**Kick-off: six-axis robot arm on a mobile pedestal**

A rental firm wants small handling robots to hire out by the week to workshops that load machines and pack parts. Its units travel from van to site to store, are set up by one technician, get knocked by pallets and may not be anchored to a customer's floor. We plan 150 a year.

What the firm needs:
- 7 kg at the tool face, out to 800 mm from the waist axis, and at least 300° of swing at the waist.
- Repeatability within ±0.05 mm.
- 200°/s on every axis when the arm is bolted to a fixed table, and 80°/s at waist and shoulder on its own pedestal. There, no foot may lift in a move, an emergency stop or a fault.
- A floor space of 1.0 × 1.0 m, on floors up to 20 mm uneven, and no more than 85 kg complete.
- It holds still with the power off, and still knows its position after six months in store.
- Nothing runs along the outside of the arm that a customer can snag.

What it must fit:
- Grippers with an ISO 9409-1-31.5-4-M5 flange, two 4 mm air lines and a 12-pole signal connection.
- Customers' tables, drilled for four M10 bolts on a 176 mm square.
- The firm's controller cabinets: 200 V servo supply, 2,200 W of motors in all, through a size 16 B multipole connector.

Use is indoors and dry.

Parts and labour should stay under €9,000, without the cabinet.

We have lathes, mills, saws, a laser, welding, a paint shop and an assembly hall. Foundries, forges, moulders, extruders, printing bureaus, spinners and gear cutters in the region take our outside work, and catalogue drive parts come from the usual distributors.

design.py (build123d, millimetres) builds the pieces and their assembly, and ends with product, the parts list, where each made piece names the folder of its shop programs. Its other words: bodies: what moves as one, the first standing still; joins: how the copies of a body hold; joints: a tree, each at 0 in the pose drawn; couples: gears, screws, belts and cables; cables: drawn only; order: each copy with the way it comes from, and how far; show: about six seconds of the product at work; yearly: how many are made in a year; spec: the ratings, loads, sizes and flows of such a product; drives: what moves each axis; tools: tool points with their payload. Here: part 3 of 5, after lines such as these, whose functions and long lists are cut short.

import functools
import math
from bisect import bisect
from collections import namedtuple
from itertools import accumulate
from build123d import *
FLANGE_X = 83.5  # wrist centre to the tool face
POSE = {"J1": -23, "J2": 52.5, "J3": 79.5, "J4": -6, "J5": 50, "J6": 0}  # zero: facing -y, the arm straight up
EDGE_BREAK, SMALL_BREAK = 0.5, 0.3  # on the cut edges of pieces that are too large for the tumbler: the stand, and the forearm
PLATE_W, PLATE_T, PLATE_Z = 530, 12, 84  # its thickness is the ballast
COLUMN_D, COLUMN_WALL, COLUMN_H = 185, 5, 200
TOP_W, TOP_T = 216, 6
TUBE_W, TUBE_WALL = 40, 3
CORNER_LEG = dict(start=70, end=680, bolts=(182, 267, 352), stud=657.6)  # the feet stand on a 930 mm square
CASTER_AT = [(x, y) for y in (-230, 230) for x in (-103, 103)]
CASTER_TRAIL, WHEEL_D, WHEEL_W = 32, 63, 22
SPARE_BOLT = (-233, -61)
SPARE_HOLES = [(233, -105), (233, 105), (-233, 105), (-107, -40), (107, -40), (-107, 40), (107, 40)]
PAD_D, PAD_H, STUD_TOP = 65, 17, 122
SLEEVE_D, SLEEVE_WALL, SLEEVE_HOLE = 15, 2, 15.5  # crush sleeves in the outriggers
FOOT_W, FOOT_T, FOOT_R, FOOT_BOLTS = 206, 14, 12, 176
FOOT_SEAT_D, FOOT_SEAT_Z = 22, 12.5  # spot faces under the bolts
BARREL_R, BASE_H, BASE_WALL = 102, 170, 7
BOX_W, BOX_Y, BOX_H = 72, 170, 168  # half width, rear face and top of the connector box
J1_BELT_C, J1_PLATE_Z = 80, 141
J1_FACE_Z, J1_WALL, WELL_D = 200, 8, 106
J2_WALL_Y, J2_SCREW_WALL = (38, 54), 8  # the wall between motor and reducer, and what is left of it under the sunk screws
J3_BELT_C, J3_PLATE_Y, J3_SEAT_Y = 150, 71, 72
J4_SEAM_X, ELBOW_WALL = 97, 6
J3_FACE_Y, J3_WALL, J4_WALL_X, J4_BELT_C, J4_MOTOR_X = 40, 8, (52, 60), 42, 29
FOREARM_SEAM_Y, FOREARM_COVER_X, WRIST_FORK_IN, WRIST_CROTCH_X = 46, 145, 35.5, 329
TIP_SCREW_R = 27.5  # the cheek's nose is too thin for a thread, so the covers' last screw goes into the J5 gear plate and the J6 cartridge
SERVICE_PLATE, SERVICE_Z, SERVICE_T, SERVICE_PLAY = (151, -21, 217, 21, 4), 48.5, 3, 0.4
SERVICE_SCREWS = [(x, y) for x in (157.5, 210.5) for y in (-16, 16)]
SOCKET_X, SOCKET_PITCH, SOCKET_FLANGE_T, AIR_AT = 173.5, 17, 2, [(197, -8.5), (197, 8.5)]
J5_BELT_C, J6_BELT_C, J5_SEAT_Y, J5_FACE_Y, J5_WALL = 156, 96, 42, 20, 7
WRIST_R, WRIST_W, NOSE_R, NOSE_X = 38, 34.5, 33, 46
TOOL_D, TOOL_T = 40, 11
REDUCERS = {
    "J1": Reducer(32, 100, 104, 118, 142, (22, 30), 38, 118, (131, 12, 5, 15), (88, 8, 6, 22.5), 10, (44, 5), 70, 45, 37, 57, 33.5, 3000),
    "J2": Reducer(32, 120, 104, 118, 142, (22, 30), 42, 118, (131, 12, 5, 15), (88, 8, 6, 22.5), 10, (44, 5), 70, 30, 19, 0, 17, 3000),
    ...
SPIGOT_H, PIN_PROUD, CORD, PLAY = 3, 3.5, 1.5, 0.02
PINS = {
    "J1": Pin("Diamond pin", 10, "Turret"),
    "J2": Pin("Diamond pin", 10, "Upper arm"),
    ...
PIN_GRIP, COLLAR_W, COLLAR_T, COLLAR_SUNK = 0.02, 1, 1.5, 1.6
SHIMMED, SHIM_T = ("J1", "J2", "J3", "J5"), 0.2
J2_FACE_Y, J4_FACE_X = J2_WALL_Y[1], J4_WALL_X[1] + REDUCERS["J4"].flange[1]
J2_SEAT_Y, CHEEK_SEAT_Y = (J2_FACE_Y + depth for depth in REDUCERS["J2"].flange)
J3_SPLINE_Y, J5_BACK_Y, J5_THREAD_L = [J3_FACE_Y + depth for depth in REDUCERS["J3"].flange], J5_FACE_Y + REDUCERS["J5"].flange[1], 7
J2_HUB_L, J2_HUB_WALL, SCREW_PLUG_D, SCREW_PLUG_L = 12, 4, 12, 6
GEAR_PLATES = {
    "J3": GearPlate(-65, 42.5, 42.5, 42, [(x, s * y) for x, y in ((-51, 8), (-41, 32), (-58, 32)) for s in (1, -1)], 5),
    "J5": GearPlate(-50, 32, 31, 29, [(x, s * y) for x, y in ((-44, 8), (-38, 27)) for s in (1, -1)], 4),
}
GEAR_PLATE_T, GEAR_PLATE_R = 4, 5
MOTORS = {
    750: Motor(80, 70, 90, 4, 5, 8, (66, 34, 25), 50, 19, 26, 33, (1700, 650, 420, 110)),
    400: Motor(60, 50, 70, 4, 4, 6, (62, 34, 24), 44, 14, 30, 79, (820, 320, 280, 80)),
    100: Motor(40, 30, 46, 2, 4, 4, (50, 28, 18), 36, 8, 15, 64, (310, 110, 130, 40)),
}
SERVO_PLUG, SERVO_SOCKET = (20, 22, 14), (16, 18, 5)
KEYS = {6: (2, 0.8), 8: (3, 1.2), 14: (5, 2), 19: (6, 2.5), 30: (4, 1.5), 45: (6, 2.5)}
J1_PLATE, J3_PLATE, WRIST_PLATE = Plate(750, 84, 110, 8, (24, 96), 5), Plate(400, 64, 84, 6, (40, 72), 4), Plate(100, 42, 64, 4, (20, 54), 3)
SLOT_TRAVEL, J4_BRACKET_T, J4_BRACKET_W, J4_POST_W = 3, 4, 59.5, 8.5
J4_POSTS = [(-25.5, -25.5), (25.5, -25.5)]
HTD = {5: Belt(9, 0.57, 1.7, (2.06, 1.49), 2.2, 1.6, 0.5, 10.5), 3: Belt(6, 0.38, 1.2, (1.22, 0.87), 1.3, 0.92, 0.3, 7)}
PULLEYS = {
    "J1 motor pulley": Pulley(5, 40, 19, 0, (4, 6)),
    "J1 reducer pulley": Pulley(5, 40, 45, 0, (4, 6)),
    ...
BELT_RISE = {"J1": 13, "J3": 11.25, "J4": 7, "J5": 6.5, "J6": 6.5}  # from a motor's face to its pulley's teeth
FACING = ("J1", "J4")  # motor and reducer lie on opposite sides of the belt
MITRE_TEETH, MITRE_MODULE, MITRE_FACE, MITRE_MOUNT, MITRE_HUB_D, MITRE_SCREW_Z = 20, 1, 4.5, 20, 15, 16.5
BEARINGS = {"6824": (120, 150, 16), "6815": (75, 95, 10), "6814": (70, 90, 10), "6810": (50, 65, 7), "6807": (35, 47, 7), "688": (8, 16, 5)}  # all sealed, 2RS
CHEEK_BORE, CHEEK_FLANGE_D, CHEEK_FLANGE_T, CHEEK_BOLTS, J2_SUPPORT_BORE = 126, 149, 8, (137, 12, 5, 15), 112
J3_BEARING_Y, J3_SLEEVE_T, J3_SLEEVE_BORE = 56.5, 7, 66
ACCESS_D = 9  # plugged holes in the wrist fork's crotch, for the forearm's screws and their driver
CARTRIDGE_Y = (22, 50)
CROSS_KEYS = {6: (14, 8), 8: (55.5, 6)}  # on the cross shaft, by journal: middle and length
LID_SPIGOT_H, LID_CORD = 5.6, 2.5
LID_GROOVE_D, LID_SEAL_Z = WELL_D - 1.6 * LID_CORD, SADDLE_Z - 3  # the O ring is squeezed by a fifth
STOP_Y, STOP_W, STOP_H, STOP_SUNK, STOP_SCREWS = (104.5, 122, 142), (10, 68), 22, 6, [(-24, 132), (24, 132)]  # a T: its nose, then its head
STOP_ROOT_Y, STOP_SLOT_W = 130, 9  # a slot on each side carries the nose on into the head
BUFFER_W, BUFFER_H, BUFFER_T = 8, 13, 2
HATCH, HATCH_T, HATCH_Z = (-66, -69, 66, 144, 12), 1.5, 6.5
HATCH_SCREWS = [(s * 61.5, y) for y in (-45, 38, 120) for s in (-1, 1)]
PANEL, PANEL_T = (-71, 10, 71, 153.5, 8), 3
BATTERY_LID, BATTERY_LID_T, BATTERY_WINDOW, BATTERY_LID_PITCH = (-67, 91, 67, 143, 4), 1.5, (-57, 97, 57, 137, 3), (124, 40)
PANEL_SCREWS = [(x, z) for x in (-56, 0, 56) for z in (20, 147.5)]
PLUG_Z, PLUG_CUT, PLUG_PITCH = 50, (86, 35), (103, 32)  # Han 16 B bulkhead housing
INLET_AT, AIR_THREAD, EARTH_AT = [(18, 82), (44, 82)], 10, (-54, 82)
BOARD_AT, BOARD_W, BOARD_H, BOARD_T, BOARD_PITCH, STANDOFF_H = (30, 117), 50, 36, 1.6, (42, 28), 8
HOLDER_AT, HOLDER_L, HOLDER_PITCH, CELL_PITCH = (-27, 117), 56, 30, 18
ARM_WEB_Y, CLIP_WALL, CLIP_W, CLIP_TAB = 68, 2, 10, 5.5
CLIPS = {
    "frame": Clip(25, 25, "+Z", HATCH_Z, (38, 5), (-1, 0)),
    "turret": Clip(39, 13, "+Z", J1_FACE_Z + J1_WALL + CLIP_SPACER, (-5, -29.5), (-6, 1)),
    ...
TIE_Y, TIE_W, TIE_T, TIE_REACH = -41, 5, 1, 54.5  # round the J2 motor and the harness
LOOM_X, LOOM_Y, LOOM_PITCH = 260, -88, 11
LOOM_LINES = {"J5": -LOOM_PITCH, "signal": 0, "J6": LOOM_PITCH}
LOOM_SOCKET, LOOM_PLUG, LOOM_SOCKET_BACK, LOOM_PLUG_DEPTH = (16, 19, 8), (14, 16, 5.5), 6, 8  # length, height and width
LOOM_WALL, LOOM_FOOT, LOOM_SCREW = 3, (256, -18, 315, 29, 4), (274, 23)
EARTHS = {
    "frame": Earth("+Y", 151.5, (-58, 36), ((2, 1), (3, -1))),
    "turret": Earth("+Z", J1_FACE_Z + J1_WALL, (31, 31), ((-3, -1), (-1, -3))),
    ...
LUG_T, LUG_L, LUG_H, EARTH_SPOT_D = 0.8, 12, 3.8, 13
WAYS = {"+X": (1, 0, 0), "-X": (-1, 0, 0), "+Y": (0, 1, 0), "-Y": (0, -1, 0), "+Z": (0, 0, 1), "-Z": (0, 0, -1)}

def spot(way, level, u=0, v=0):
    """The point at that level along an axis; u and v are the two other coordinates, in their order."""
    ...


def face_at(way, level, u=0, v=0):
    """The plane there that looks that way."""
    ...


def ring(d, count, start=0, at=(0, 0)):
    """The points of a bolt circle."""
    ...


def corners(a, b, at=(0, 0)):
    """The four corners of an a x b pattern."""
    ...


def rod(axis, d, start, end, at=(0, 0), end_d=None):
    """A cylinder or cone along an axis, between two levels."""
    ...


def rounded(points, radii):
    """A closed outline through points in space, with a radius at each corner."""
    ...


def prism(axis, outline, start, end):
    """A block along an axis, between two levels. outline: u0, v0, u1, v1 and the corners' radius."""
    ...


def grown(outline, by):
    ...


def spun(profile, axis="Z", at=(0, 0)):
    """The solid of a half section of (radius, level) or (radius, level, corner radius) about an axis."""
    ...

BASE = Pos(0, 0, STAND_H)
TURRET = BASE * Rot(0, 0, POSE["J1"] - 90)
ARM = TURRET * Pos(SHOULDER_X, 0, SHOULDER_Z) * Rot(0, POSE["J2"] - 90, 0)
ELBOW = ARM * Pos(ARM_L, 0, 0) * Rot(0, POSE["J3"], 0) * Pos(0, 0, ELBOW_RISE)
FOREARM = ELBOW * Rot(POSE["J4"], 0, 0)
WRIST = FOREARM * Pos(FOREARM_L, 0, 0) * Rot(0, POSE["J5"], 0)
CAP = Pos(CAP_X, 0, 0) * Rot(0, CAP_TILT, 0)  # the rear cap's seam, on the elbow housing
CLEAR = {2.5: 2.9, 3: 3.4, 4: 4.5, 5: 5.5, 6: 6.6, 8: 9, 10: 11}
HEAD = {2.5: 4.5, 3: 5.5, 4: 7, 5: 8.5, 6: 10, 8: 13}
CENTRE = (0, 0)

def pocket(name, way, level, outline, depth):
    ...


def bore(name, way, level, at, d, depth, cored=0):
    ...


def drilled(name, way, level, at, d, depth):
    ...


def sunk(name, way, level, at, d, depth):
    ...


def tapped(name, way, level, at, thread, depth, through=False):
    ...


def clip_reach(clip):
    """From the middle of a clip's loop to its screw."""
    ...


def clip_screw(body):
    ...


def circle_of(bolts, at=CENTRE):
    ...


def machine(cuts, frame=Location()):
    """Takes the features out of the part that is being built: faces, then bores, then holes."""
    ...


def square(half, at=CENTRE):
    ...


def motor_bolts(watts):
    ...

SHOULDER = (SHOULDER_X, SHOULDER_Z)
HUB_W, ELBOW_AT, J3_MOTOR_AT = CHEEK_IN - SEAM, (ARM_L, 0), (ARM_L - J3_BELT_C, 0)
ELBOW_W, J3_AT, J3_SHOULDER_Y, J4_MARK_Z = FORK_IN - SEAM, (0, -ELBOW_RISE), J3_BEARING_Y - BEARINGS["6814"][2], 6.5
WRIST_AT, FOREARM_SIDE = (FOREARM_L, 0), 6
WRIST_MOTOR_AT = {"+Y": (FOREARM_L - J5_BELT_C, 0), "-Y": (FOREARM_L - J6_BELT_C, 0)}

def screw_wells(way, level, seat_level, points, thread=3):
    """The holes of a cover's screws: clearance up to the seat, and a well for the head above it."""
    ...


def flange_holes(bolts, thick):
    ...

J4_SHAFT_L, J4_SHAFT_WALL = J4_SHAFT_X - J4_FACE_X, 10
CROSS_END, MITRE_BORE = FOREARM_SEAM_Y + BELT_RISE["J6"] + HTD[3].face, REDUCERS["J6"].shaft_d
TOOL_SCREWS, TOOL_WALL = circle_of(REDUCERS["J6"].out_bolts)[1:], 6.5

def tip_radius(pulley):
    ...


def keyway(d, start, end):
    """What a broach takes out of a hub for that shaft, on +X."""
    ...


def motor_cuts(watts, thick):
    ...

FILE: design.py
def motor_plate(size):
    """Carries a motor on z = 0; its slots set the belt's tension."""
    with BuildPart() as plate:
        with BuildSketch():
            RectangleRounded(size.length, size.width, 5)
            with GridLocations(*size.slots, 2, 2):
                SlotCenterToCenter(SLOT_TRAVEL, CLEAR[size.thread], mode=Mode.SUBTRACT)
        extrude(amount=size.thick)
        machine(motor_cuts(size.watts, size.thick))
    return plate.part


def make_j1_motor_plate():
    return motor_plate(J1_PLATE)


def make_j3_motor_plate():
    return motor_plate(J3_PLATE)


def make_wrist_motor_plate():
    return motor_plate(WRIST_PLATE)


J4_BRACKET_H = J4_WALL_X[0] - J4_MOTOR_X
J4_BRACKET_POSTS = [(y, z + J4_BELT_C) for y, z in J4_POSTS]
J4_BRACKET_OUTLINE = [(-20.5, -20.5), (20.5, -20.5), (J4_BRACKET_W / 2, 5), (J4_BRACKET_W / 2, 23), (-J4_BRACKET_W / 2, 23), (-J4_BRACKET_W / 2, 5)]
J4_BRACKET_R, J4_POST_L = J4_POST_W / 2, 13


def make_j4_motor_bracket():
    with BuildPart() as bracket:
        with BuildSketch() as outline:
            Polygon(*J4_BRACKET_OUTLINE, align=None)
            fillet(outline.vertices(), J4_BRACKET_R)
        extrude(amount=J4_BRACKET_T)
        with BuildSketch():
            with Locations(*J4_BRACKET_POSTS):
                SlotOverall(J4_POST_L, J4_POST_W, rotation=90)
        extrude(amount=J4_BRACKET_H)
        with BuildSketch():
            with Locations(*J4_BRACKET_POSTS):
                SlotCenterToCenter(SLOT_TRAVEL, CLEAR[4], rotation=90)
        extrude(amount=J4_BRACKET_H, mode=Mode.SUBTRACT)
        machine(motor_cuts(100, J4_BRACKET_T))
    return bracket.part


def gear_plate_outline(joint):
    size = GEAR_PLATES[joint]
    return [(size.start, -size.half, GEAR_PLATE_R), (size.end, -size.half, size.nose), (size.end, size.half, size.nose), (size.start, size.half, GEAR_PLATE_R)]

def gear_plate_cuts(joint):
    gear, size = REDUCERS[joint], GEAR_PLATES[joint]
    return [
        bore("Way for the input", "+Z", GEAR_PLATE_T, CENTRE, gear.pilot_d + 0.5, GEAR_PLATE_T + 0.5),
        flange_holes(gear.bolts, GEAR_PLATE_T),
        drilled("Cheek screws", "+Z", GEAR_PLATE_T, size.screws, CLEAR[size.thread], GEAR_PLATE_T),
        *[tapped("Cover screw", "+Z", GEAR_PLATE_T, [(TIP_SCREW_R, 0)], 3, GEAR_PLATE_T, True)] * (joint == "J5"),
    ]


def milled(outline, thick, cuts):
    """A plate from an outline of (x, y, radius)."""
    with BuildPart() as plate:
        with BuildSketch():
            add(Face(rounded([(x, y) for x, y, _ in outline], [r for _, _, r in outline])))
        extrude(amount=thick, dir=(0, 0, 1))
        machine(cuts)
    return plate.part


def make_j3_gear_plate():
    return milled(gear_plate_outline("J3"), GEAR_PLATE_T, gear_plate_cuts("J3"))


def make_j5_gear_plate():
    return milled(gear_plate_outline("J5"), GEAR_PLATE_T, gear_plate_cuts("J5"))


STOP_NOSE, STOP_SLOT, STOP_WALL = STOP_W[0] / 2, STOP_W[0] / 2 + STOP_SLOT_W, 12
STOP_SIDE = [(STOP_NOSE, STOP_Y[0], 2), (STOP_NOSE, STOP_ROOT_Y, 4.2), (STOP_SLOT, STOP_ROOT_Y, 4.2), (STOP_SLOT, STOP_Y[1], 2), (STOP_W[1] / 2, STOP_Y[1], 5), (STOP_W[1] / 2, STOP_Y[2], 5)]
STOP_OUTLINE = [*STOP_SIDE, *((-x, y, r) for x, y, r in STOP_SIDE[::-1])]
STOP_CUTS = [
    sunk("Heads", "+Z", STOP_H, STOP_SCREWS, 14, STOP_H - STOP_WALL),
    drilled("Screws", "+Z", STOP_WALL, STOP_SCREWS, CLEAR[8], STOP_WALL),
]
STOP_RELIEF = pocket("Relief under the nose", "-Z", 0, (-STOP_SLOT + 0.5, STOP_Y[0] - 8, STOP_SLOT - 0.5, STOP_ROOT_Y - 0.5, 4), STOP_SUNK + 1)


def make_stop_block():
    """Its head lies in a pocket of the base. The turret's lug meets a buffer on its nose 1.5 degrees past each end of J1's range.
    The nose bears the drive's peak torque, 3 kN. In a crash at full speed, 105 J, it bends by about 12 mm at 7 to 11 kN, and the block is changed.
    That puts 140 to 220 MPa on the lug's root and 90 to 145 on the skirt, of A356-T6 that yields at 165 and breaks at 230."""
    return milled(STOP_OUTLINE, STOP_H, [*STOP_CUTS, STOP_RELIEF])


SOCKET_SCREWS = corners(SOCKET_PITCH, SOCKET_PITCH, (SOCKET_X, 0))
SERVICE_CUTS = [
    drilled("Socket", "+Z", SERVICE_T, [(SOCKET_X, 0)], 16.2, SERVICE_T),
    drilled("Plate screws", "+Z", SERVICE_T, SERVICE_SCREWS, CLEAR[3], SERVICE_T),
    tapped("Socket screws", "+Z", SERVICE_T, SOCKET_SCREWS, 2.5, SERVICE_T, True),
    drilled("Air fittings", "+Z", SERVICE_T, AIR_AT, AIR_THREAD + 0.2, SERVICE_T),
]


def make_service_plate():
    with BuildPart() as plate:
        add(prism("Z", SERVICE_PLATE, 0, SERVICE_T))
        machine(SERVICE_CUTS)
    return plate.part


# ---------------------------------------------------------------- sheet pieces
def sheet(outline, thick, holes=(), windows=()):
    """A flat piece: holes are (diameter, points)."""
    with BuildPart() as flat:
        add(prism("Z", outline, 0, thick))
        add([prism("Z", window, 0, thick) for window in windows] + [rod("Z", d, 0, thick, at) for d, points in holes for at in points], mode=Mode.SUBTRACT)
    return flat.part


def leg_points(leg, distances, first):
    return [p for r in distances for p in ring(2 * r, 4, first)]


LEG_BOLTS = leg_points(CORNER_LEG, CORNER_LEG["bolts"], 45)
STUDS = leg_points(CORNER_LEG, [CORNER_LEG["stud"]], 45)
VENT = (20, [CENTRE])  # lets the welded column breathe
FLOOR_PLATE = ((*square(PLATE_W / 2)[:4], 3), PLATE_T, [(CLEAR[10], [*LEG_BOLTS, *CASTER_AT, SPARE_BOLT]), (8, SPARE_HOLES), VENT])
TOP_PLATE = ((*square(TOP_W / 2)[:4], 3), TOP_T, [(CLEAR[10], corners(FOOT_BOLTS, FOOT_BOLTS)), VENT])
HATCH_PLATE = (HATCH, HATCH_T, [(CLEAR[3], HATCH_SCREWS), (CLEAR[4], [clip_screw("frame")])])
BOARD_SCREWS, HOLDER_SCREWS = corners(*BOARD_PITCH, BOARD_AT), [(HOLDER_AT[0] + s * HOLDER_PITCH / 2, HOLDER_AT[1]) for s in (-1, 1)]
PLUG_SCREWS, BATTERY_LID_SCREWS = corners(*PLUG_PITCH, (0, PLUG_Z)), corners(*BATTERY_LID_PITCH, (0, BOARD_AT[1]))
PANEL_PLATE = (PANEL, PANEL_T, [(CLEAR[4], [*PANEL_SCREWS, *PLUG_SCREWS, EARTH_AT]), (AIR_THREAD + 0.3, INLET_AT)], [(-PLUG_CUT[0] / 2, PLUG_Z - PLUG_CUT[1] / 2, PLUG_CUT[0] / 2, PLUG_Z + PLUG_CUT[1] / 2, 2), BATTERY_WINDOW])
PANEL_CUTS = [tapped("Battery lid screws", "+Z", PANEL_T, BATTERY_LID_SCREWS, 3, PANEL_T, True)]
BATTERY_LID_PLATE = (BATTERY_LID, BATTERY_LID_T, [(CLEAR[3], BATTERY_LID_SCREWS), (4.2, BOARD_SCREWS + HOLDER_SCREWS)])


def make_floor_plate():
    with BuildPart() as plate:
        add(sheet(*FLOOR_PLATE))
        covered = lambda edge: edge.is_closed and any(math.dist(tuple(edge.arc_center)[:2], at) < 1 for at in CASTER_AT)  # the casters' holes hold the plate while its edges are broken
        chamfer([edge for edge in plate.faces().filter_by(Plane.XY).edges() if not covered(edge)], EDGE_BREAK)
    return plate.part


def make_top_plate():
    return sheet(*TOP_PLATE)


def make_hatch():
    return sheet(*HATCH_PLATE)


def make_connector_panel():
    with BuildPart() as panel:
        add(sheet(*PANEL_PLATE))
        machine(PANEL_CUTS)
    return panel.part


def make_battery_lid():
    """Comes off with the cells and their board, while the panel and its harness stay."""
    return sheet(*BATTERY_LID_PLATE)


def make_battery_board():
    """Joins the two backup cells, each through a fuse and a diode, for the encoders."""
    return sheet((-BOARD_W / 2, -BOARD_H / 2, BOARD_W / 2, BOARD_H / 2, 0), BOARD_T, [(3.2, corners(*BOARD_PITCH))])


# ---------------------------------------------------------------- tubes of the stand
def make_column():
    with BuildPart() as column:
        with BuildSketch():
            Circle(COLUMN_D / 2)
            Circle(COLUMN_D / 2 - COLUMN_WALL, mode=Mode.SUBTRACT)
        extrude(amount=COLUMN_H)
    return column.part


def outrigger(leg):
    with BuildPart() as tube:
        with BuildSketch(Plane.YZ.offset(leg["start"])):
            RectangleRounded(TUBE_W, TUBE_W, TUBE_WALL + 1)
            RectangleRounded(TUBE_W - 2 * TUBE_WALL, TUBE_W - 2 * TUBE_WALL, 1, mode=Mode.SUBTRACT)
        extrude(amount=leg["end"] - leg["start"])
        chamfer(tube.faces().filter_by(Plane.YZ).edges(), EDGE_BREAK)
        with Locations(*((x, 0, TUBE_W / 2) for x in (*leg["bolts"], leg["stud"]))):
            Hole(CLEAR[10] / 2)
        with Locations(*((x, 0, 0) for x in (*leg["bolts"], leg["stud"]))):
            Cylinder(SLEEVE_HOLE / 2, TUBE_W, align=(Align.CENTER, Align.CENTER, Align.MAX), mode=Mode.SUBTRACT)
    return tube.part


def make_crush_sleeve():
    """Goes in from below and stands on the tube's top wall, so that bolts and stud nuts clamp solid steel."""
    return make_sleeve(SLEEVE_D - 2 * SLEEVE_WALL, SLEEVE_D, TUBE_W - TUBE_WALL)


def make_corner_outrigger():
    return outrigger(CORNER_LEG)


# ---------------------------------------------------------------- bought parts
def hexagon(flats, start, end):
    return Solid.extrude(Face(Wire.make_polygon([(x, y, start) for x, y in ring(flats / math.cos(math.pi / 6), 6)])), (0, 0, end - start))


def thread_of(size):
    """M4x12 gives 4 and 12."""
    return [float(v) for v in size[1:].split("x")]


@functools.cache
def make_screw(standard, size):
    d, length = thread_of(size)
    tip = [(0, -length), (0.38 * d, -length), (d / 2, 0.12 * d - length), (d / 2, 0)]
    with BuildPart() as screw:
        if standard == "ISO4762":
            add(spun([*tip, (HEAD[d] / 2, 0), (HEAD[d] / 2, 0.9 * d), (HEAD[d] / 2 - 0.1 * d, d), (0, d)]))
            add(hexagon(0.8 * d, 0.45 * d, d), mode=Mode.SUBTRACT)
        elif standard == "ISO7380":
            add(spun([*tip, (0.95 * d, 0), (0.95 * d, 0.08 * d), (0.75 * d, 0.35 * d), (0.39 * d, 0.55 * d), (0, 0.55 * d)]))
            add(hexagon(0.64 * d, 0.2 * d, d), mode=Mode.SUBTRACT)
        elif standard == "ISO4026":
            add(spun([*tip, (0, 0)]))
            add(hexagon(d / 2, -0.5 * d, 0), mode=Mode.SUBTRACT)
        else:
            add(hexagon(16, 0, 6.4) & spun([(0, 0), (10, 0), (10, 5), (7.8, 6.4), (0, 6.4)]))
            add(spun([*tip, (0, 0)]))
    return screw.part


NUTS = {4: (7, 3.2), 10: (16, 8.4)}


@functools.cache
def make_nut(d):
    flats, high = NUTS[d]
    with BuildPart() as nut:
        add(hexagon(flats, 0, high) & spun([(d / 2, 0), (0.49 * flats, 0), (0.62 * flats, 0.2 * high), (0.62 * flats, 0.8 * high), (0.49 * flats, high), (d / 2, high)]))
    return nut.part


def make_sleeve(inner, outer, length):
    """A washer, a spacer or a bearing's ring."""
    with BuildPart() as sleeve:
        with BuildSketch():
            Circle(outer / 2)
            Circle(inner / 2, mode=Mode.SUBTRACT)
        extrude(amount=length)
    return sleeve.part


WASHERS = {3: (3.2, 7, 0.5), 4: (4.3, 9, 0.8), 5: (5.3, 10, 1), 10: (10.5, 20, 2)}


def make_washer(d):
    return make_sleeve(*WASHERS[d])


def make_toothed_washer():
    """DIN 6798 A for M4; its teeth are left out"""
    return make_sleeve(WASHERS[4][0], 8, LUG_T)


def make_ring_lug():
    """DIN 46234 4-2.5, crimped on one earth wire; its barrel points along +X."""
    with BuildPart() as lug:
        add([rod("Z", 8, 0, LUG_T), prism("Z", (0, -LUG_H / 2, LUG_L - 1, LUG_H / 2, 0), 0, LUG_T), prism("X", (-LUG_H / 2, 0, LUG_H / 2, LUG_H, 1.5), LUG_L - 5, LUG_L)])
        add(rod("Z", WASHERS[4][0], 0, LUG_T), mode=Mode.SUBTRACT)
    return lug.part


def make_friction_shim(joint):
    gear = REDUCERS[joint]
    with BuildPart() as shim:
        add(make_sleeve(gear.spigot_d + 0.2, gear.out_d, SHIM_T))
        add([rod("Z", CLEAR[gear.out_bolts[2]], 0, SHIM_T, at) for at in circle_of(gear.out_bolts)] + [rod("Z", gear.pin[1] + 0.2, 0, SHIM_T, (gear.pin[0], 0))], mode=Mode.SUBTRACT)
    return shim.part


def loom_block(size, start, play=0):
    length, high, wide = size
    return prism("X", (-high / 2 - play, -wide / 2 - play, high / 2 + play, wide / 2 + play, 0), start, start + length)


def make_loom_socket():
    """A wire-to-wire housing for a panel that begins at x = 0, with a flange before it and two latches behind."""
    (length, high, wide), start = LOOM_SOCKET, -LOOM_SOCKET_BACK
    latch = [(LOOM_WALL + 0.1, high / 2 - 0.5), (LOOM_WALL + 0.1, high / 2 + 0.6), (LOOM_WALL + 3.5, high / 2 - 0.5)]
    with BuildPart() as socket:
        add([loom_block(LOOM_SOCKET, start), loom_block((1.5, high + 2.4, wide), -1.5)])
        add([Solid.extrude(Face(Wire.make_polygon([(x, s * y, -2) for x, y in latch])), (0, 0, 4)) for s in (1, -1)])
        add(loom_block(LOOM_PLUG, start + length - LOOM_PLUG_DEPTH, 0.05), mode=Mode.SUBTRACT)
        add(prism("X", (LOOM_PLUG[1] / 2 - 1, LOOM_PLUG[2] / 2 - 1, high / 2, wide / 2, 0), start, start + length))  # key
    return socket.part


def make_loom_plug():
    start = LOOM_SOCKET[0] - LOOM_SOCKET_BACK - LOOM_PLUG_DEPTH
    with BuildPart() as plug:
        add(loom_block(LOOM_PLUG, start))
        add(prism("X", (LOOM_PLUG[1] / 2 - 1.1, LOOM_PLUG[2] / 2 - 1.1, 20, 20, 0), start, start + LOOM_PLUG[0]), mode=Mode.SUBTRACT)
    return plug.part


def make_screw_plug():
    """Keeps the grease in over J2's draw screw; its head stands on z = 0."""
    with BuildPart() as plug:
        add([rod("Z", SCREW_PLUG_D, 0, -SCREW_PLUG_L), rod("Z", SCREW_PLUG_D + 5, 0, 3)])
        add(hexagon(6, -2, 3), mode=Mode.SUBTRACT)
    return plug.part


def make_access_plug():
    """Soft, and 0.3 larger than its hole."""
    r = (ACCESS_D + 0.3) / 2
    with BuildPart() as plug:
        add(spun([(0, 0), (r, 0), (r, -4.5), (r - 0.5, -5), (r - 1.5, -5), (r - 1.5, -1.5), (0, -1.5)]))
    return plug.part


def make_buffer():
    with BuildPart() as pad:
        Box(BUFFER_W, BUFFER_H, BUFFER_T, align=(Align.CENTER, Align.CENTER, Align.MIN))
    return pad.part


def make_key(d):
    """DIN 6885 A, for that journal of the cross shaft."""
    with BuildPart() as key:
        with BuildSketch():
            SlotOverall(CROSS_KEYS[d][1], KEYS[d][0], rotation=90)
        extrude(amount=KEYS[d][0])
    return key.part


def make_clip(body):
    """A P clip that lies on z = 0; the harness runs along Y, and the tab points along +X."""
    clip = CLIPS[body]
    with BuildPart() as strap:
        with BuildSketch(Plane.XZ):
            Rectangle(clip_reach(clip) + 5, CLIP_WALL, align=Align.MIN)
            with Locations((0, CLIP_WALL + clip.height / 2)):
                for wall, mode in ((CLIP_WALL, Mode.ADD), (0, Mode.SUBTRACT)):
                    if clip.width > clip.height:
                        SlotOverall(clip.width + 2 * wall, clip.height + 2 * wall, mode=mode)
                    else:
                        Circle(clip.width / 2 + wall, mode=mode)
        extrude(amount=CLIP_W / 2, both=True)
        add(rod("Z", CLEAR[4], 0, CLIP_WALL, (clip_reach(clip), 0)), mode=Mode.SUBTRACT)
    return strap.part


def make_cable_tie():
    """Round the J2 motor's frame and the harness on its +X side; the lock is left out"""
    half, bundle = MOTORS[750].side / 2, CLIPS["turret"].width / 2
    inside = Face(rounded([(-half, -half), (half, -half), (TIE_REACH, -bundle), (TIE_REACH, bundle), (half, half), (-half, half)], [7] * 6))
    with BuildPart() as tie:
        with BuildSketch():
            add(inside)
            offset(amount=TIE_T)
            add(inside, mode=Mode.SUBTRACT)
        extrude(amount=TIE_W, dir=(0, 0, -1))
    return tie.part


@functools.cache
def make_bearing_ring(name, outer):
    bore_d, outside, width = BEARINGS[name]
    race = bore_d + 0.325 * (outside - bore_d)
    return make_sleeve(race + 0.4, outside, width) if outer else make_sleeve(bore_d, race, width)


@functools.cache
def make_dowel(d, length=10):
    with BuildPart() as pin:
        add(spun([(0, 0), (0.4 * d, 0), (d / 2, 0.1 * d), (d / 2, length - 0.1 * d), (0.4 * d, length), (0, length)]))
    return pin.part


@functools.cache
def make_diamond_pin(d, length=10):
    """Its head stands on z = 0, with two lands toward Y; above it are the collar and the shank that is pressed in."""
    head, collar, shank = (d - PLAY) / 2, d / 2 + COLLAR_W, (d + PIN_GRIP) / 2
    low, high = PIN_PROUD + COLLAR_SUNK - COLLAR_T, PIN_PROUD + COLLAR_SUNK
    with BuildPart() as pin:
        add(spun([(0, 0), (head - 0.5, 0), (head, 1), (head, low), (0, low)]))
        with BuildSketch():
            Polygon((0.4 * d, 0), (0, 0.7 * d), (-0.4 * d, 0), (0, -0.7 * d), align=None)
        extrude(amount=low, mode=Mode.INTERSECT)
        add(spun([(0, low), (collar, low), (collar, high), (shank, high), (shank, length - 0.1 * d), (0.4 * d, length), (0, length)]))
    return pin.part


def o_ring_bore(joint):
    """Its groove is in the body or in the pilot, whichever the casting holds."""
    gear = REDUCERS[joint]
    return (gear.body_d if gear.seal < gear.flange[0] else gear.pilot_d) - 2.5


def make_o_ring(joint):
    with BuildPart() as seal:
        Torus((o_ring_bore(joint) + CORD) / 2, CORD / 2)
    return seal.part


def make_lid_o_ring():
    with BuildPart() as seal:
        Torus((LID_GROOVE_D + LID_CORD) / 2, LID_CORD / 2)
    return seal.part


def drive_shaft(d, start, end, driven):
    """A shaft from start to end, with a key over the driven length at that end."""
    way, (width, high) = math.copysign(1, end - start), KEYS[d]
    shaft = spun([(0, start), (d / 2 - PLAY / 2, start), (d / 2 - PLAY / 2, end - way * 0.4), (d / 2 - 0.4, end), (0, end)])
    return shaft + prism("Z", (d / 2 - 1, -width / 2, d / 2 + high, width / 2, 0), end - way * driven, end - way)


def reducer_sizes(joint):
    """Where the wave generator begins, the flexspline's radius, the room's floor and the hole in it."""
    gear = REDUCERS[joint]
    start, wall = {"J2": (gear.out_depth + 3, SCREW_PLUG_L), "J3": (gear.flange[0] - 2, gear.length - gear.flange[1] + 1)}.get(joint, (gear.out_depth + 3, 3))
    return start, gear.size * 2.54 / 2, gear.length - wall, SCREW_PLUG_D / 2 if joint == "J2" else max(gear.shaft_d, 8) / 2 + 0.05


@functools.cache
def make_reducer_housing(joint):
    """Circular spline, flange and outer ring of the crossed roller bearing."""
    gear = REDUCERS[joint]
    disc, cup, floor, hole = reducer_sizes(joint)
    front, rear = gear.flange
    bore_r, body, pilot, groove = gear.out_d / 2 + 0.05, (gear.body_d - PLAY) / 2, (gear.pilot_d - PLAY) / 2, o_ring_bore(joint) / 2
    flange = [(gear.flange_d / 2, -front), (gear.flange_d / 2, -rear)] if rear > front else []
    race = [(bore_r, -disc - 0.2), (bore_r, -disc / 2 - 2.6), (bore_r + 2.1, -disc / 2 - 0.5), (bore_r, 1.6 - disc / 2), (bore_r, -1)]
    with BuildPart() as housing:
        add(spun([(body - 0.5, -1), (body, -1.5), (body, -front), *flange, (pilot, -rear), (pilot, 0.5 - gear.length), (pilot - 0.5, -gear.length), (hole, -gear.length), (hole, -floor), (cup + 0.2, -floor), (cup + 0.2, -disc - 0.2), *race]))
        add(spun([(groove, 1.1 - gear.seal), (groove + 2, 1.1 - gear.seal), (groove + 2, -1.1 - gear.seal), (groove, -1.1 - gear.seal)]), mode=Mode.SUBTRACT)
        d, end = (CLEAR[gear.bolts[2]], -front) if flange else (gear.bolts[2], J5_THREAD_L - rear)
        add([rod("Z", d, -rear, end, at) for at in circle_of(gear.bolts)], mode=Mode.SUBTRACT)
    return housing.part


def output_threads(joint):
    return TOOL_SCREWS if joint == "J6" else circle_of(REDUCERS[joint].out_bolts)


@functools.cache
def make_reducer_output(joint):
    """Output flange, inner ring of the crossed roller bearing and flexspline."""
    gear = REDUCERS[joint]
    disc, cup, floor, _ = reducer_sizes(joint)
    r, spigot = gear.out_d / 2, (gear.spigot_d - PLAY) / 2
    hole = gear.shaft_d / 2 + 1 if joint == "J2" else gear.shaft_bore / 2
    race = [(r, 1.5 - disc / 2), (r + 2, -disc / 2 - 0.5), (r, -disc / 2 - 2.5), (r, -disc)]
    with BuildPart() as output:
        add(spun([(hole, SPIGOT_H), (spigot - 0.5, SPIGOT_H), (spigot, SPIGOT_H - 0.5), (spigot, 0), (r, 0), *race, (cup, -disc), (cup, 0.5 - floor), (cup - 1, 0.5 - floor), (cup - 1, -disc), (hole, -disc)]))
        add([rod("Z", gear.out_bolts[2], 0, -gear.out_depth, at) for at in output_threads(joint)], mode=Mode.SUBTRACT)
        add(rod("Z", gear.pin[1], 0, PIN_PROUD - 10, (gear.pin[0], 0)), mode=Mode.SUBTRACT)
    return output.part


def make_circular_spline():
    """J3's ring gear, with the cover that carries its input shaft."""
    gear = REDUCERS["J3"]
    _, cup, floor, hole = reducer_sizes("J3")
    (front, rear), spigot, rim = gear.flange, (gear.body_d - PLAY) / 2, (gear.flange_d - PLAY) / 2
    with BuildPart() as spline:
        add(spun([(cup + 0.2, SPIGOT_H - front), (spigot, SPIGOT_H - front), (spigot, -front), (rim, -front), (rim, -rear), (gear.pilot_d / 2, -rear), (gear.pilot_d / 2, -gear.length), (hole, -gear.length), (hole, -floor), (cup + 0.2, -floor)]))
        add([rod("Z", CLEAR[gear.bolts[2]], -front, -rear, at) for at in circle_of(gear.bolts)], mode=Mode.SUBTRACT)
    return spline.part


def make_flexspline():
    """J3's cup, with the clamp ring on its boss."""
    gear = REDUCERS["J3"]
    _, cup, floor, _ = reducer_sizes("J3")
    r, spigot, bottom = gear.out_d / 2, (gear.spigot_d - PLAY) / 2, 3
    with BuildPart() as flexspline:
        add(spun([(0, SPIGOT_H), (spigot - 0.5, SPIGOT_H), (spigot, SPIGOT_H - 0.5), (spigot, 0), (r, 0), (r, -bottom), (cup, -bottom), (cup, 0.5 - floor), (cup - 1, 0.5 - floor), (cup - 1, -bottom - 1), (r, -bottom - 1), (r, -gear.out_depth), (0, -gear.out_depth)]))
        add([rod("Z", CLEAR[gear.out_bolts[2]], 0, -gear.out_depth, at) for at in output_threads("J3")], mode=Mode.SUBTRACT)
        add(rod("Z", gear.pin[1], 0, PIN_PROUD - 10, (gear.pin[0], 0)), mode=Mode.SUBTRACT)
    return flexspline.part


J2_SHAFT_END = J2_WALL_Y[0] + MOTORS[750].shaft_l - J2_FACE_Y  # from the output face


@functools.cache
def make_wave_generator(joint):
    gear = REDUCERS[joint]
    disc, cup, floor, _ = reducer_sizes(joint)
    with BuildPart() as cam:
        add(rod("Z", 2 * cup - 2.2, -disc - 0.1, 0.1 - floor))
        if joint == "J2":  # the motor's keyed shaft comes in through the output, and one screw draws the hub on to it
            add(rod("Z", gear.shaft_d, J2_HUB_L, -disc - 1))
            add([rod("Z", gear.shaft_bore, J2_HUB_L, -J2_SHAFT_END), keyway(gear.shaft_bore, J2_HUB_L, -J2_SHAFT_END), rod("Z", CLEAR[5], 0, -floor), rod("Z", 10, -J2_SHAFT_END - J2_HUB_WALL, -floor)], mode=Mode.SUBTRACT)
        else:
            add(drive_shaft(gear.shaft_d, 1 - floor, -gear.shaft_end, min(gear.shaft_end - gear.length - 2, 11.5)))
            if joint == "J6":
                add(rod("Z", 8, 1 - floor, MITRE_MOUNT - FLANGE_X + TOOL_T))
            if gear.shaft_bore:
                add(rod("Z", gear.shaft_bore, 0, -gear.shaft_end), mode=Mode.SUBTRACT)
    return cam.part


def motor_frame(motor, start, end):
    """A length of the square frame, with its corners turned off and fluted for the screws."""
    flutes = [rod("Z", 2 * HEAD[motor.thread] - 3, -motor.flange, end, (1.03 * x, 1.03 * y)) for x, y in ring(motor.circle, 4, 45)]
    return (prism("Z", square(motor.side / 2), start, end) & rod("Z", motor.circle + 2.6 * motor.thread, start, end)) - flutes


@functools.cache
def make_stator(watts):
    motor = MOTORS[watts]
    length = motor.lengths[0]
    with BuildPart() as stator:
        add(motor_frame(motor, 0, -length))
        add(spun([(0, 0), ((motor.pilot_d - PLAY) / 2, 0), ((motor.pilot_d - PLAY) / 2, 2), (motor.pilot_d / 2 - 0.5, 2.5), (0, 2.5)]))
        add([rod("Z", CLEAR[motor.thread], 0, -motor.flange, at) for at in motor_bolts(watts)], mode=Mode.SUBTRACT)
        add([rod("Z", motor.shaft_d + 0.06, 3, -length), rod("Z", motor.side / 2 + 1, -10, 6 - length)], mode=Mode.SUBTRACT)
    return stator.part


@functools.cache
def make_rotor(watts):
    motor = MOTORS[watts]
    with BuildPart() as rotor:
        add(drive_shaft(motor.shaft_d, -sum(motor.lengths[:2]) - 8, motor.shaft_l, motor.shaft_l - 4))
        add(rod("Z", motor.side / 2, -10.1, 6.1 - motor.lengths[0]))
        if watts == 750:
            add(rod("Z", 5, motor.shaft_l, motor.shaft_l - 12), mode=Mode.SUBTRACT)
    return rotor.part


@functools.cache
def make_brake(watts):
    motor = MOTORS[watts]
    with BuildPart() as brake:
        add(motor_frame(motor, -motor.lengths[0], -sum(motor.lengths[:2])))
        add(rod("Z", motor.shaft_d + 0.2, 0, -200), mode=Mode.SUBTRACT)
    return brake.part


def connector_block(watts, size, play=0):
    """A block on the motor's +X side."""
    motor, (width, length, high) = MOTORS[watts], size
    return prism("X", grown((-width / 2, -motor.plug - length / 2, width / 2, length / 2 - motor.plug, 2.5), play), motor.side / 2, motor.side / 2 + high + play)


def connector_key(watts, play=0):
    motor, (_, length, high) = MOTORS[watts], SERVO_SOCKET
    return prism("X", grown((-1.5, length / 2 - motor.plug - 1.5, 1.5, length / 2 - motor.plug + 0.8, 0.3), play), motor.side / 2, motor.side / 2 + high + play)


@functools.cache
def make_servo_socket(watts):
    """The keyed hybrid socket: power, brake and encoder."""
    motor = MOTORS[watts]
    top = motor.side / 2 + SERVO_SOCKET[2]
    with BuildPart() as socket:
        add([connector_block(watts, SERVO_SOCKET), connector_key(watts)])
        add([rod("X", 1.6, top, top - 4, (4 * i, 3.6 * (j - 1.5) - motor.plug)) for i in (-1, 0, 1) for j in range(4)], mode=Mode.SUBTRACT)
    return socket.part


@functools.cache
def make_plug(watts):
    """Its hood is ordered with the line's outlet on the side that is needed; its latch is left out"""
    with BuildPart() as plug:
        add(connector_block(watts, SERVO_PLUG))
        add([connector_block(watts, SERVO_SOCKET, 0.05), connector_key(watts, 0.05)], mode=Mode.SUBTRACT)
    return plug.part


@functools.cache
def make_encoder(watts):
    motor = MOTORS[watts]
    start, end, r = -sum(motor.lengths[:2]), -sum(motor.lengths), motor.encoder_d / 2
    with BuildPart() as encoder:
        add(spun([(motor.shaft_d / 2 + 0.1, start), (r, start), (r, end, 3), (0, end), (0, start - 9), (motor.shaft_d / 2 + 0.1, start - 9)]))
    return encoder.part


def make_belt(joint):
    """An HTD belt from the reducer's pulley at the origin to the motor's on -X. Its teeth in the pulleys' grooves are left out"""
    small, large, centres = *(PULLEYS[name] for name in SERVOS[joint].pulleys), SERVOS[joint].centres
    belt, r0, r1 = HTD[large.pitch], tip_radius(large), tip_radius(small)
    lean, count, (high, radius) = math.asin((r0 - r1) / centres), int((centres - r0) / large.pitch) - 1, belt.tooth

    def touch(x, r, side):
        """Where a run leaves a circle."""
        return Vector(x - r * math.sin(lean), side * r * math.cos(lean))

    with BuildPart() as loop:
        with BuildSketch(Plane.XY.offset((belt.face - belt.width) / 2)):
            for t, mode in ((belt.back, Mode.ADD), (0, Mode.SUBTRACT)):
                with BuildLine():
                    ThreePointArc(touch(0, r0 + t, -1), (r0 + t, 0), touch(0, r0 + t, 1))
                    ThreePointArc(touch(-centres, r1 + t, 1), (-centres - r1 - t, 0), touch(-centres, r1 + t, -1))
                    for side in (1, -1):
                        Line(touch(0, r0 + t, side), touch(-centres, r1 + t, side))
                make_face(mode=mode)
            with Locations(*(touch(-centres / 2, (r0 + r1) / 2 - high + radius, side) + Vector(math.cos(lean), side * math.sin(lean)) * large.pitch * (k - (count - 1) / 2) for k in range(count) for side in (1, -1))):
                Circle(radius)
        extrude(amount=belt.width)
    return loop.part


@functools.cache
def make_mitre_gear():
    """A stock straight mitre gear; the cones' apex is at the origin."""
    r, m = MITRE_TEETH * MITRE_MODULE / 2, MITRE_MODULE
    cone = r * math.sqrt(2)  # the cone distance, and the pitch radius of the teeth on the back cone
    base = cone * math.cos(math.radians(20))
    involute = lambda radius: math.tan(a := math.acos(min(base / radius, 1))) - a
    half = lambda radius: ((math.pi * m / 2 - 0.08) / 2 / cone + involute(cone) - involute(radius)) * math.sqrt(2)
    heights = (-1.5 * m, -0.8 * m, -0.4 * m, 0, 0.5 * m, m)
    flank = [(h, s * half(cone + h)) for s in (1, -1) for h in heights[::s]]
    tooth = [Vector((r + h / math.sqrt(2)) * math.cos(a), (r + h / math.sqrt(2)) * math.sin(a), r - h / math.sqrt(2)) for h, a in flank]
    back = Plane((r, 0, r), z_dir=(1, 0, 1))
    tooth = [p * (back.origin.dot(back.z_dir) / p.dot(back.z_dir)) for p in tooth]
    small, root = 1 - MITRE_FACE / cone, (r - 1.25 * m / math.sqrt(2), r + 1.25 * m / math.sqrt(2))
    with BuildPart() as gear:
        add(spun([(MITRE_BORE / 2, root[1] * small), (root[0] * small, root[1] * small), root, (MITRE_HUB_D / 2, root[1] + root[0] - MITRE_HUB_D / 2), (MITRE_HUB_D / 2, MITRE_MOUNT), (MITRE_BORE / 2, MITRE_MOUNT)]))
        wedge_tooth = Solid.make_loft([Wire.make_polygon([p * f for p in tooth]) for f in (small + 0.01, 0.99)], ruled=True)
        add([Rot(0, 0, 360 * k / MITRE_TEETH) * wedge_tooth for k in range(MITRE_TEETH)])
        add([rod("X", 3, 0, -MITRE_HUB_D, (0, MITRE_SCREW_Z)), keyway(MITRE_BORE, 0, MITRE_MOUNT)], mode=Mode.SUBTRACT)
    return gear.part


def make_signal_socket():
    """A twelve-pin circular receptacle, whose square flange stands on z = 0."""
    with BuildPart() as socket:
        add(prism("Z", (-11.5, -11.5, 11.5, 11.5, 3), 0, SOCKET_FLANGE_T))
        add(spun([(0, -9), (8, -9), (8, 1), (8.5, 1), (8.5, 9), (8, 9.5), (7, 9.5), (7, -2), (0, -2)]))
        add([rod("Z", CLEAR[2.5], 0, SOCKET_FLANGE_T, at) for at in corners(SOCKET_PITCH, SOCKET_PITCH)] + [rod("Z", 14, -2, 9)], mode=Mode.SUBTRACT)
    return socket.part


def make_socket_insert():
    with BuildPart() as insert:
        add(rod("Z", 14, -2, 8.5))
        add([rod("Z", 1.6, 2, 9, at) for at in ring(10, 9) + ring(3.8, 3)], mode=Mode.SUBTRACT)
    return insert.part


def make_air_fitting():
    """A push-in bulkhead union for 4 mm tube; its hexagon stands on z = 0."""
    r = AIR_THREAD / 2
    with BuildPart() as union:
        add(hexagon(AIR_THREAD + 3, 0, 3))
        add(spun([(0, -9), (r, -9), (r, 10), (r - 1.5, 10), (r - 1.5, 11), (r + 0.8, 11), (r + 0.8, 13, 0.8), (0, 13)]))
        add(rod("Z", 4.1, -20, 20), mode=Mode.SUBTRACT)
    return union.part


def make_fitting_nut():
    with BuildPart() as nut:
        add(hexagon(AIR_THREAD + 2, 0, 3) - rod("Z", AIR_THREAD, 0, 3))
    return nut.part


def make_multipole_socket():
    """A Han 16 B bulkhead housing with its latches and modular insert; its flange stands on z = 0."""
    (w, h), (a, b) = PLUG_CUT, PLUG_PITCH
    with BuildPart() as housing:
        add(prism("Z", (-a / 2 - 6, -22, a / 2 + 6, 22, 4), 0, 4))
        add(prism("Z", (-46.5, -21.5, 46.5, 21.5, 5), 4, 28))
        add(prism("Z", (-w / 2 + 2, -h / 2 + 1, w / 2 - 2, h / 2 - 1, 3), 0, -10))
        add([prism("Y", (s * 34 - 7, 12, s * 34 + 7, 40, 5), t * 21.5, t * 23.5) for s in (1, -1) for t in (1, -1)])
        add(prism("Z", (-42, -17, 42, 17, 3), 20, 28), mode=Mode.SUBTRACT)
        add([rod("Z", 2.6, 12, 20, (5.2 * i, 6 * j)) for i in range(-7, 8) for j in range(-2, 3)] + [rod("Z", CLEAR[4], 0, 4, at) for at in corners(a, b)], mode=Mode.SUBTRACT)
    return housing.part


CELL_D, CELL_L = 14.5, 50.5


def make_cell_holder():
    """A holder for two AA cells with separate leads; it lies on z = 0."""
    with BuildPart() as holder:
        add(prism("Z", (-17.5, -HOLDER_L / 2, 17.5, HOLDER_L / 2, 2), 0, 13.5))
        add([rod("Y", CELL_D, -CELL_L / 2, CELL_L / 2, (s * CELL_PITCH / 2, 9)) for s in (1, -1)], mode=Mode.SUBTRACT)
        add(screw_wells("+Z", 0, 2, [(0, s * HOLDER_PITCH / 2) for s in (1, -1)]), mode=Mode.SUBTRACT)
    return holder.part


def make_cell():
    with BuildPart() as cell:
        add(spun([(0, 0), (CELL_D / 2, 0, 0.4), (CELL_D / 2, CELL_L - 1.2, 0.4), (2.5, CELL_L - 1.2), (2.5, CELL_L), (0, CELL_L)]))
    return cell.part


def make_levelling_foot():
    with BuildPart() as foot:
        add(spun([(0, 0), (PAD_D / 2 - 3, 0), (PAD_D / 2 - 3, 3), (PAD_D / 2, 3), (PAD_D / 2, PAD_H - 3, 5), (9, PAD_H), (5, PAD_H), (5, STUD_TOP - 1), (4, STUD_TOP), (0, STUD_TOP)]))
        add(hexagon(16, PAD_H - 1, PAD_H + 8))
    return foot.part


AXLE_Z = WHEEL_D / 2 + 1 - PLATE_Z


def make_caster_fork():
    """A swivel caster with a tapped centre hole; its top is z = 0."""
    leg = [(-20, -14), (24, -14), (CASTER_TRAIL + 12, AXLE_Z - 9), (CASTER_TRAIL - 8, AXLE_Z - 9)]
    with BuildPart() as fork:
        add(spun([(5, 0), (24, 0), (24, -17, 3), (5, -17)]))
        add([Solid.extrude(Face(rounded([(x, s * (WHEEL_W / 2 + 0.5), z) for x, z in leg], [0, 0, 7, 7])), (0, s * 2.5, 0)) for s in (1, -1)])
        add(rod("Y", 8, -WHEEL_W / 2 - 7, WHEEL_W / 2 + 7, (CASTER_TRAIL, AXLE_Z)))
    return fork.part


def make_caster_wheel():
    r, w = WHEEL_D / 2, WHEEL_W / 2
    side = [(4.05, w), (9, w), (11, w - 4), (r - 9, w - 4), (r - 7, w), (r, w, 4)]
    with BuildPart() as wheel:
        add(spun([*side, *((p[0], -p[1], *p[2:]) for p in side[::-1])], "Y", (CASTER_TRAIL, AXLE_Z)))
    return wheel.part

# ---------------------------------------------------------------- places
def on(frame, way, level, at=CENTRE):
    """The place on a link's face, with Z out of it."""
    return frame * face_at(way, level, *at).location


def toward(place, local=(0, 0, 1)):
    return [round(v, 6) for v in (place * Pos(*local)).position - place.position]


def point(place, local=(0, 0, 0)):
    return [round(v, 4) for v in (place * Pos(*local)).position]


FLANGE = WRIST * Rot(POSE["J6"], 0, 0)
LINKS = {"frame": BASE, "turret": TURRET, "upper arm": ARM, "elbow": ELBOW, "forearm": FOREARM, "wrist": WRIST, "flange": FLANGE}
J3_ON_ARM, J5_ON_FOREARM = ("-Y", J3_FACE_Y, ELBOW_AT), ("-Y", J5_FACE_Y, WRIST_AT)
# Each reducer: the bodies that carry its housing and its output, and its output face on each
Gearing = namedtuple("Gearing", "fixed housing driven output")
GEARING = {
    "J1": Gearing("frame", on(BASE, "+Z", J1_FACE_Z), "turret", on(TURRET, "+Z", J1_FACE_Z)),
    "J2": Gearing("turret", on(TURRET, "-Y", J2_FACE_Y, SHOULDER), "upper arm", on(ARM, "-Y", J2_FACE_Y)),
    "J3": Gearing("upper arm", on(ARM, *J3_ON_ARM), "elbow", on(ELBOW, "-Y", J3_FACE_Y, J3_AT)),
    "J4": Gearing("elbow", on(ELBOW, "+X", J4_FACE_X), "forearm", on(FOREARM, "+X", J4_FACE_X)),
    "J5": Gearing("forearm", on(FOREARM, *J5_ON_FOREARM), "wrist", on(WRIST, "-Y", J5_FACE_Y)),
    "J6": Gearing("wrist", on(WRIST, "+X", FLANGE_X - TOOL_T), "flange", on(FLANGE, "+X", FLANGE_X - TOOL_T)),
}
# Each motor: its power, the body that carries it, its flange, and for a belt the two pulleys, the centres and the turn that points X at the reducer
Servo = namedtuple("Servo", "watts body place pulleys centres turn", defaults=(None, 0, 0))
SERVOS = {
    "J1": Servo(750, "frame", on(BASE, "+Z", J1_PLATE_Z - J1_PLATE.thick, (0, J1_BELT_C)) * Rot(0, 0, -90), ("J1 motor pulley", "J1 reducer pulley"), J1_BELT_C),
    "J2": Servo(750, "upper arm", on(ARM, "+Y", J2_WALL_Y[0])),
    "J3": Servo(400, "upper arm", on(ARM, "+Y", J3_PLATE_Y, J3_MOTOR_AT), ("J3 pulley", "J3 pulley"), J3_BELT_C),
    "J4": Servo(100, "elbow", on(ELBOW, "+X", J4_MOTOR_X, (0, -J4_BELT_C)), ("Wrist pulley", "J4 reducer pulley"), J4_BELT_C, 90),
    "J5": Servo(100, "forearm", on(FOREARM, "+Y", FOREARM_SEAM_Y, WRIST_MOTOR_AT["+Y"]), ("Wrist pulley", "Wrist pulley"), J5_BELT_C),
    "J6": Servo(100, "forearm", on(FOREARM, "-Y", -FOREARM_SEAM_Y, WRIST_MOTOR_AT["-Y"]), ("Wrist pulley", "Wrist pulley"), J6_BELT_C),
}
BELTED = [joint for joint, servo in SERVOS.items() if servo.pulleys]
CROSS = on(WRIST, "-Y", 0) * Rot(0, 0, 180 / MITRE_TEETH)  # the J6 cross shaft, on the J5 axis
MITRES = {"J6 input": on(WRIST, "+X", 0), "J6 cross shaft": CROSS}


def plug_place(joint):
    """Each motor has its connector on a side where there is room to mate it."""
    return SERVOS[joint].place * Rot(0, 0, {"J1": 180, "J2": 0, "J3": -90, "J4": 90, "J5": 180, "J6": 180}[joint])


def belt_place(joint):
    servo = SERVOS[joint]
    return servo.place * Rot(0, 0, servo.turn) * Pos(servo.centres, 0, BELT_RISE[joint])


def turned_over(place, joint):
    return place * Pos(0, 0, HTD[PULLEYS[SERVOS[joint].pulleys[0]].pitch].face) * Rot(180, 0, 0)


def motor_pulley(joint):
    """The two pulleys guide the belt on opposite sides. The reducer's is open toward the side from which the motor comes, so that the belt goes on with the motor."""
    place = SERVOS[joint].place * Pos(0, 0, BELT_RISE[joint])
    return place if joint in FACING else turned_over(place, joint)


def driven_pulley(joint):
    if joint == "J6":
        return CROSS * Pos(0, 0, FOREARM_SEAM_Y + BELT_RISE[joint])
    place = Plane(belt_place(joint).position, x_dir=toward(GEARING[joint].housing, (1, 0, 0)), z_dir=toward(belt_place(joint))).location
    return turned_over(place, joint) if joint in FACING else place


def set_screw(place, level, shaft_d, length):
    """The place of a set screw whose tip bears on a shaft opposite its key."""
    return on(place, "-X", PLAY / 2 - shaft_d / 2 - length, (0, level))


def pointing(frame, way, level, at, direction):
    """The place on a link's face, with X in that direction on it."""
    return frame * Plane(spot(way, level, *at), x_dir=spot(way, 0, *direction), z_dir=WAYS[way]).location


def spread(frame, way, level, points):
    return [on(frame, way, level, at) for at in points]


# Copies that come in sets: name of the set -> (piece, body, places). A piece's copies are numbered in this order.
SETS = {}
for joint, gearing in GEARING.items():
    gear = REDUCERS[joint]
    size, cap = {"J1": ("M5x16", 0), "J2": ("M5x25", CHEEK_FLANGE_T), "J3": ("M4x20", GEAR_PLATE_T), "J4": ("M3x12", 0), "J5": ("M3x10", GEAR_PLATE_T), "J6": ("M3x10", 0)}[joint]
    way, level = ("-Z", -gear.flange[1] - cap) if cap else ("+Z", -gear.flange[0])
    SETS[f"{joint} housing screws"] = (f"Screw {size}", gearing.fixed, spread(gearing.housing, way, level, circle_of(gear.bolts)))
    size, level = {"J1": ("M6x16", J1_WALL), "J2": ("M6x16", J2_SCREW_WALL), "J3": ("M6x16", -gear.out_depth), "J4": ("M4x16", J4_SHAFT_WALL), "J5": ("M3x12", J5_WALL), "J6": ("M4x12", TOOL_WALL)}[joint]
    SETS[f"{joint} output screws"] = (f"Screw {size}", gearing.driven, spread(gearing.output, "+Z" if level > 0 else "-Z", level, output_threads(joint)))
    kind, length, _ = PINS[joint]
    level = PIN_PROUD - length if joint == "J3" else SHIM_T * (kind == "Diamond pin" and joint in SHIMMED) - PIN_PROUD  # a collar lies behind the shim
    SETS[f"{joint} dowel"] = (f"{kind} {gear.pin[1]}x{length}", gearing.driven, spread(gearing.output, "+Z", level, [(gear.pin[0], 0)]))
for joint, servo in SERVOS.items():
    motor = MOTORS[servo.watts]
    for part, body in (("stator", servo.body), ("rotor", f"{joint} rotor"), ("brake", servo.body), ("encoder", servo.body), ("socket", servo.body), ("plug", servo.body)):
        SETS[f"{joint} {part}"] = (f"Servo {servo.watts} W {part}", body, [plug_place(joint) if part in ("socket", "plug") else servo.place])
    SETS[f"{joint} motor screws"] = ("Screw " + {750: "M5x16", 400: "M4x12", 100: "M4x8"}[servo.watts], servo.body, spread(servo.place, "-Z", -motor.flange, motor_bolts(servo.watts)))
for joint in BELTED:
    for end, name, body, place in zip(("motor", "driven"), SERVOS[joint].pulleys, (f"{joint} rotor", "J6 cross shaft" if joint == "J6" else f"{joint} input"), (motor_pulley(joint), driven_pulley(joint))):
        size = PULLEYS[name]
        SETS[f"{joint} {end} pulley"] = (name, body, [place])
        SETS[f"{joint} {end} set screw"] = ("Set screw M%dx%d" % size.screw, body, [set_screw(place, HTD[size.pitch].face / 2, size.bore, size.screw[1])])
for body, place in MITRES.items():
    SETS[f"{body} gear"] = ("Mitre gear", body, [place])
    SETS[f"{body} set screw"] = ("Set screw M3x4", body, [set_screw(place, MITRE_SCREW_Z, MITRE_BORE, 4)])

J2_SUPPORT_AT, J3_SUPPORT_AT, CARTRIDGE_AT = on(TURRET, "-Y", -CHEEK_SEAT_Y, SHOULDER), on(ARM, "-Y", -J3_SEAT_Y, ELBOW_AT), on(FOREARM, "-Y", -J5_SEAT_Y, WRIST_AT)
HATCH_AT, PANEL_AT = BASE * Pos(0, 0, HATCH_Z - HATCH_T), on(BASE, "-Y", BOX_Y + PANEL_T)
SERVICE_AT, BATTERY_LID_AT = FOREARM * Pos(0, 0, SERVICE_Z), PANEL_AT * Pos(0, 0, -BATTERY_LID_T)
HOLDER, BOARD = on(BATTERY_LID_AT, "+Z", STANDOFF_H, HOLDER_AT) * Rot(0, 0, 90), on(BATTERY_LID_AT, "+Z", STANDOFF_H, BOARD_AT)
J2_FLANGE_AT, J3_SLEEVE_AT, STOP_AT = on(TURRET, "+Y", CHEEK_SEAT_Y, SHOULDER), on(ARM, "+Y", J3_SPLINE_Y[0], ELBOW_AT), BASE * Pos(0, 0, BASE_H - STOP_SUNK)
GEAR_PLATE_AT = {"J3": on(ARM, "+Y", J3_SPLINE_Y[1], ELBOW_AT), "J5": on(FOREARM, "+Y", J5_BACK_Y, WRIST_AT)}
CLIP_AT = {body: pointing(LINKS[body], clip.way, clip.level, clip.at, clip.tab) for body, clip in CLIPS.items()}
EARTH_FACES = {body: [pointing(LINKS[body], *earth[:3], lug) for lug in earth.lugs] for body, earth in EARTHS.items()}
EARTH_STUD, SOCKET_AT = on(PANEL_AT, "+Z", PANEL_T, EARTH_AT), on(SERVICE_AT, "+Z", SERVICE_T, (SOCKET_X, 0))
LUGS = {"panel": [EARTH_STUD * Pos(0, 0, LUG_T + NUTS[4][1])], **{body: [face * Pos(0, 0, (k + 1) * LUG_T) for k, face in enumerate(faces)] for body, faces in EARTH_FACES.items()}}
LOOM_AT = [ARM * Pos(LOOM_X, LOOM_Y, z) for z in LOOM_LINES.values()]
CAP_AT, UNDER_PLATE, WORLD = ELBOW * CAP, PLATE_Z - TUBE_W, Location()
CASTERS = [Pos(x, y, PLATE_Z) for x, y in CASTER_AT]
# Bearings: the set's name -> size, the bodies of the inner and outer ring, place
BEARING_SETS = {
    "J2 bearing": ("6824", "turret", "upper arm", on(ARM, "+Y", -HUB_W)),
    "J3 bearing": ("6810", "upper arm", "elbow", on(ELBOW, "+Y", -ELBOW_W, J3_AT)),
    "J3 gear bearing": ("6814", "upper arm", "elbow", on(ELBOW, "-Y", J3_BEARING_Y, J3_AT)),
    "J4 bearing": ("6815", "forearm", "elbow", on(ELBOW, "-X", J4_SEAM_X)),
    "J5 bearing": ("6807", "forearm", "wrist", on(WRIST, "+Y", -WRIST_W)),
    "inner cross bearing": ("688", "J6 cross shaft", "forearm", on(WRIST, "-Y", -CARTRIDGE_Y[0])),
    "outer cross bearing": ("688", "J6 cross shaft", "forearm", on(WRIST, "+Y", -CARTRIDGE_Y[1])),
}
for name, (size, inner, outer, place) in BEARING_SETS.items():
    SETS[f"{name} inner"], SETS[f"{name} outer"] = (f"Bearing {size} inner ring", inner, [place]), (f"Bearing {size} outer ring", outer, [place])
SETS |= {
    "leg bolts": ("Bolt M10x65", "frame", spread(WORLD, "+Z", PLATE_Z + PLATE_T, LEG_BOLTS)),
    "leg sleeves": ("Crush sleeve", "frame", spread(WORLD, "+Z", UNDER_PLATE, LEG_BOLTS)),
    "stud sleeves": ("Crush sleeve", "frame", spread(WORLD, "+Z", UNDER_PLATE, STUDS)),
    "leg nuts": ("Nut M10", "frame", spread(WORLD, "-Z", UNDER_PLATE, LEG_BOLTS)),
    "caster bolts": ("Bolt M10x25", "frame", spread(WORLD, "+Z", PLATE_Z + PLATE_T, [*CASTER_AT, SPARE_BOLT])),
    "spare nut": ("Nut M10", "frame", spread(WORLD, "-Z", PLATE_Z, [SPARE_BOLT])),
    "lower stud nuts": ("Nut M10", "frame", spread(WORLD, "-Z", UNDER_PLATE, STUDS)),
    "upper stud nuts": ("Nut M10", "frame", spread(WORLD, "+Z", PLATE_Z, STUDS)),
    "foot washers": ("Washer M10", "frame", spread(BASE, "+Z", FOOT_SEAT_Z, corners(FOOT_BOLTS, FOOT_BOLTS))),
    "foot bolts": ("Bolt M10x45", "frame", spread(BASE, "+Z", FOOT_SEAT_Z + WASHERS[10][2], corners(FOOT_BOLTS, FOOT_BOLTS))),
    "foot nuts": ("Nut M10", "frame", spread(BASE, "-Z", -TOP_T, corners(FOOT_BOLTS, FOOT_BOLTS))),
    "stop screws": ("Screw M8x25", "frame", spread(STOP_AT, "+Z", STOP_WALL, STOP_SCREWS)),
    "buffers": ("Stop buffer", "frame", [on(STOP_AT, way, s * STOP_W[0] / 2, (STOP_Y[0] + 2 + BUFFER_W / 2, STOP_H - 1 - BUFFER_H / 2)) for way, s in (("+X", 1), ("-X", -1))]),
    "hatch screws": ("Button screw M3x8", "frame", spread(HATCH_AT, "-Z", 0, HATCH_SCREWS)),
    "frame clip screw": ("Button screw M4x8", "frame", spread(HATCH_AT, "-Z", 0, [clip_screw("frame")])),
    "frame clip nut": ("Nut M4", "frame", spread(HATCH_AT, "+Z", HATCH_T + CLIP_WALL, [clip_screw("frame")])),
    "panel screws": ("Screw M4x10", "frame", spread(PANEL_AT, "-Z", 0, PANEL_SCREWS)),
    "socket housing screws": ("Screw M4x12", "frame", spread(PANEL_AT, "-Z", -4, PLUG_SCREWS)),
    "socket housing nuts": ("Nut M4", "frame", spread(PANEL_AT, "+Z", PANEL_T, PLUG_SCREWS)),
    "earth stud": ("Screw M4x12", "frame", spread(PANEL_AT, "-Z", 0, [EARTH_AT])),
    "earth washer": ("Toothed washer", "frame", [EARTH_STUD]),
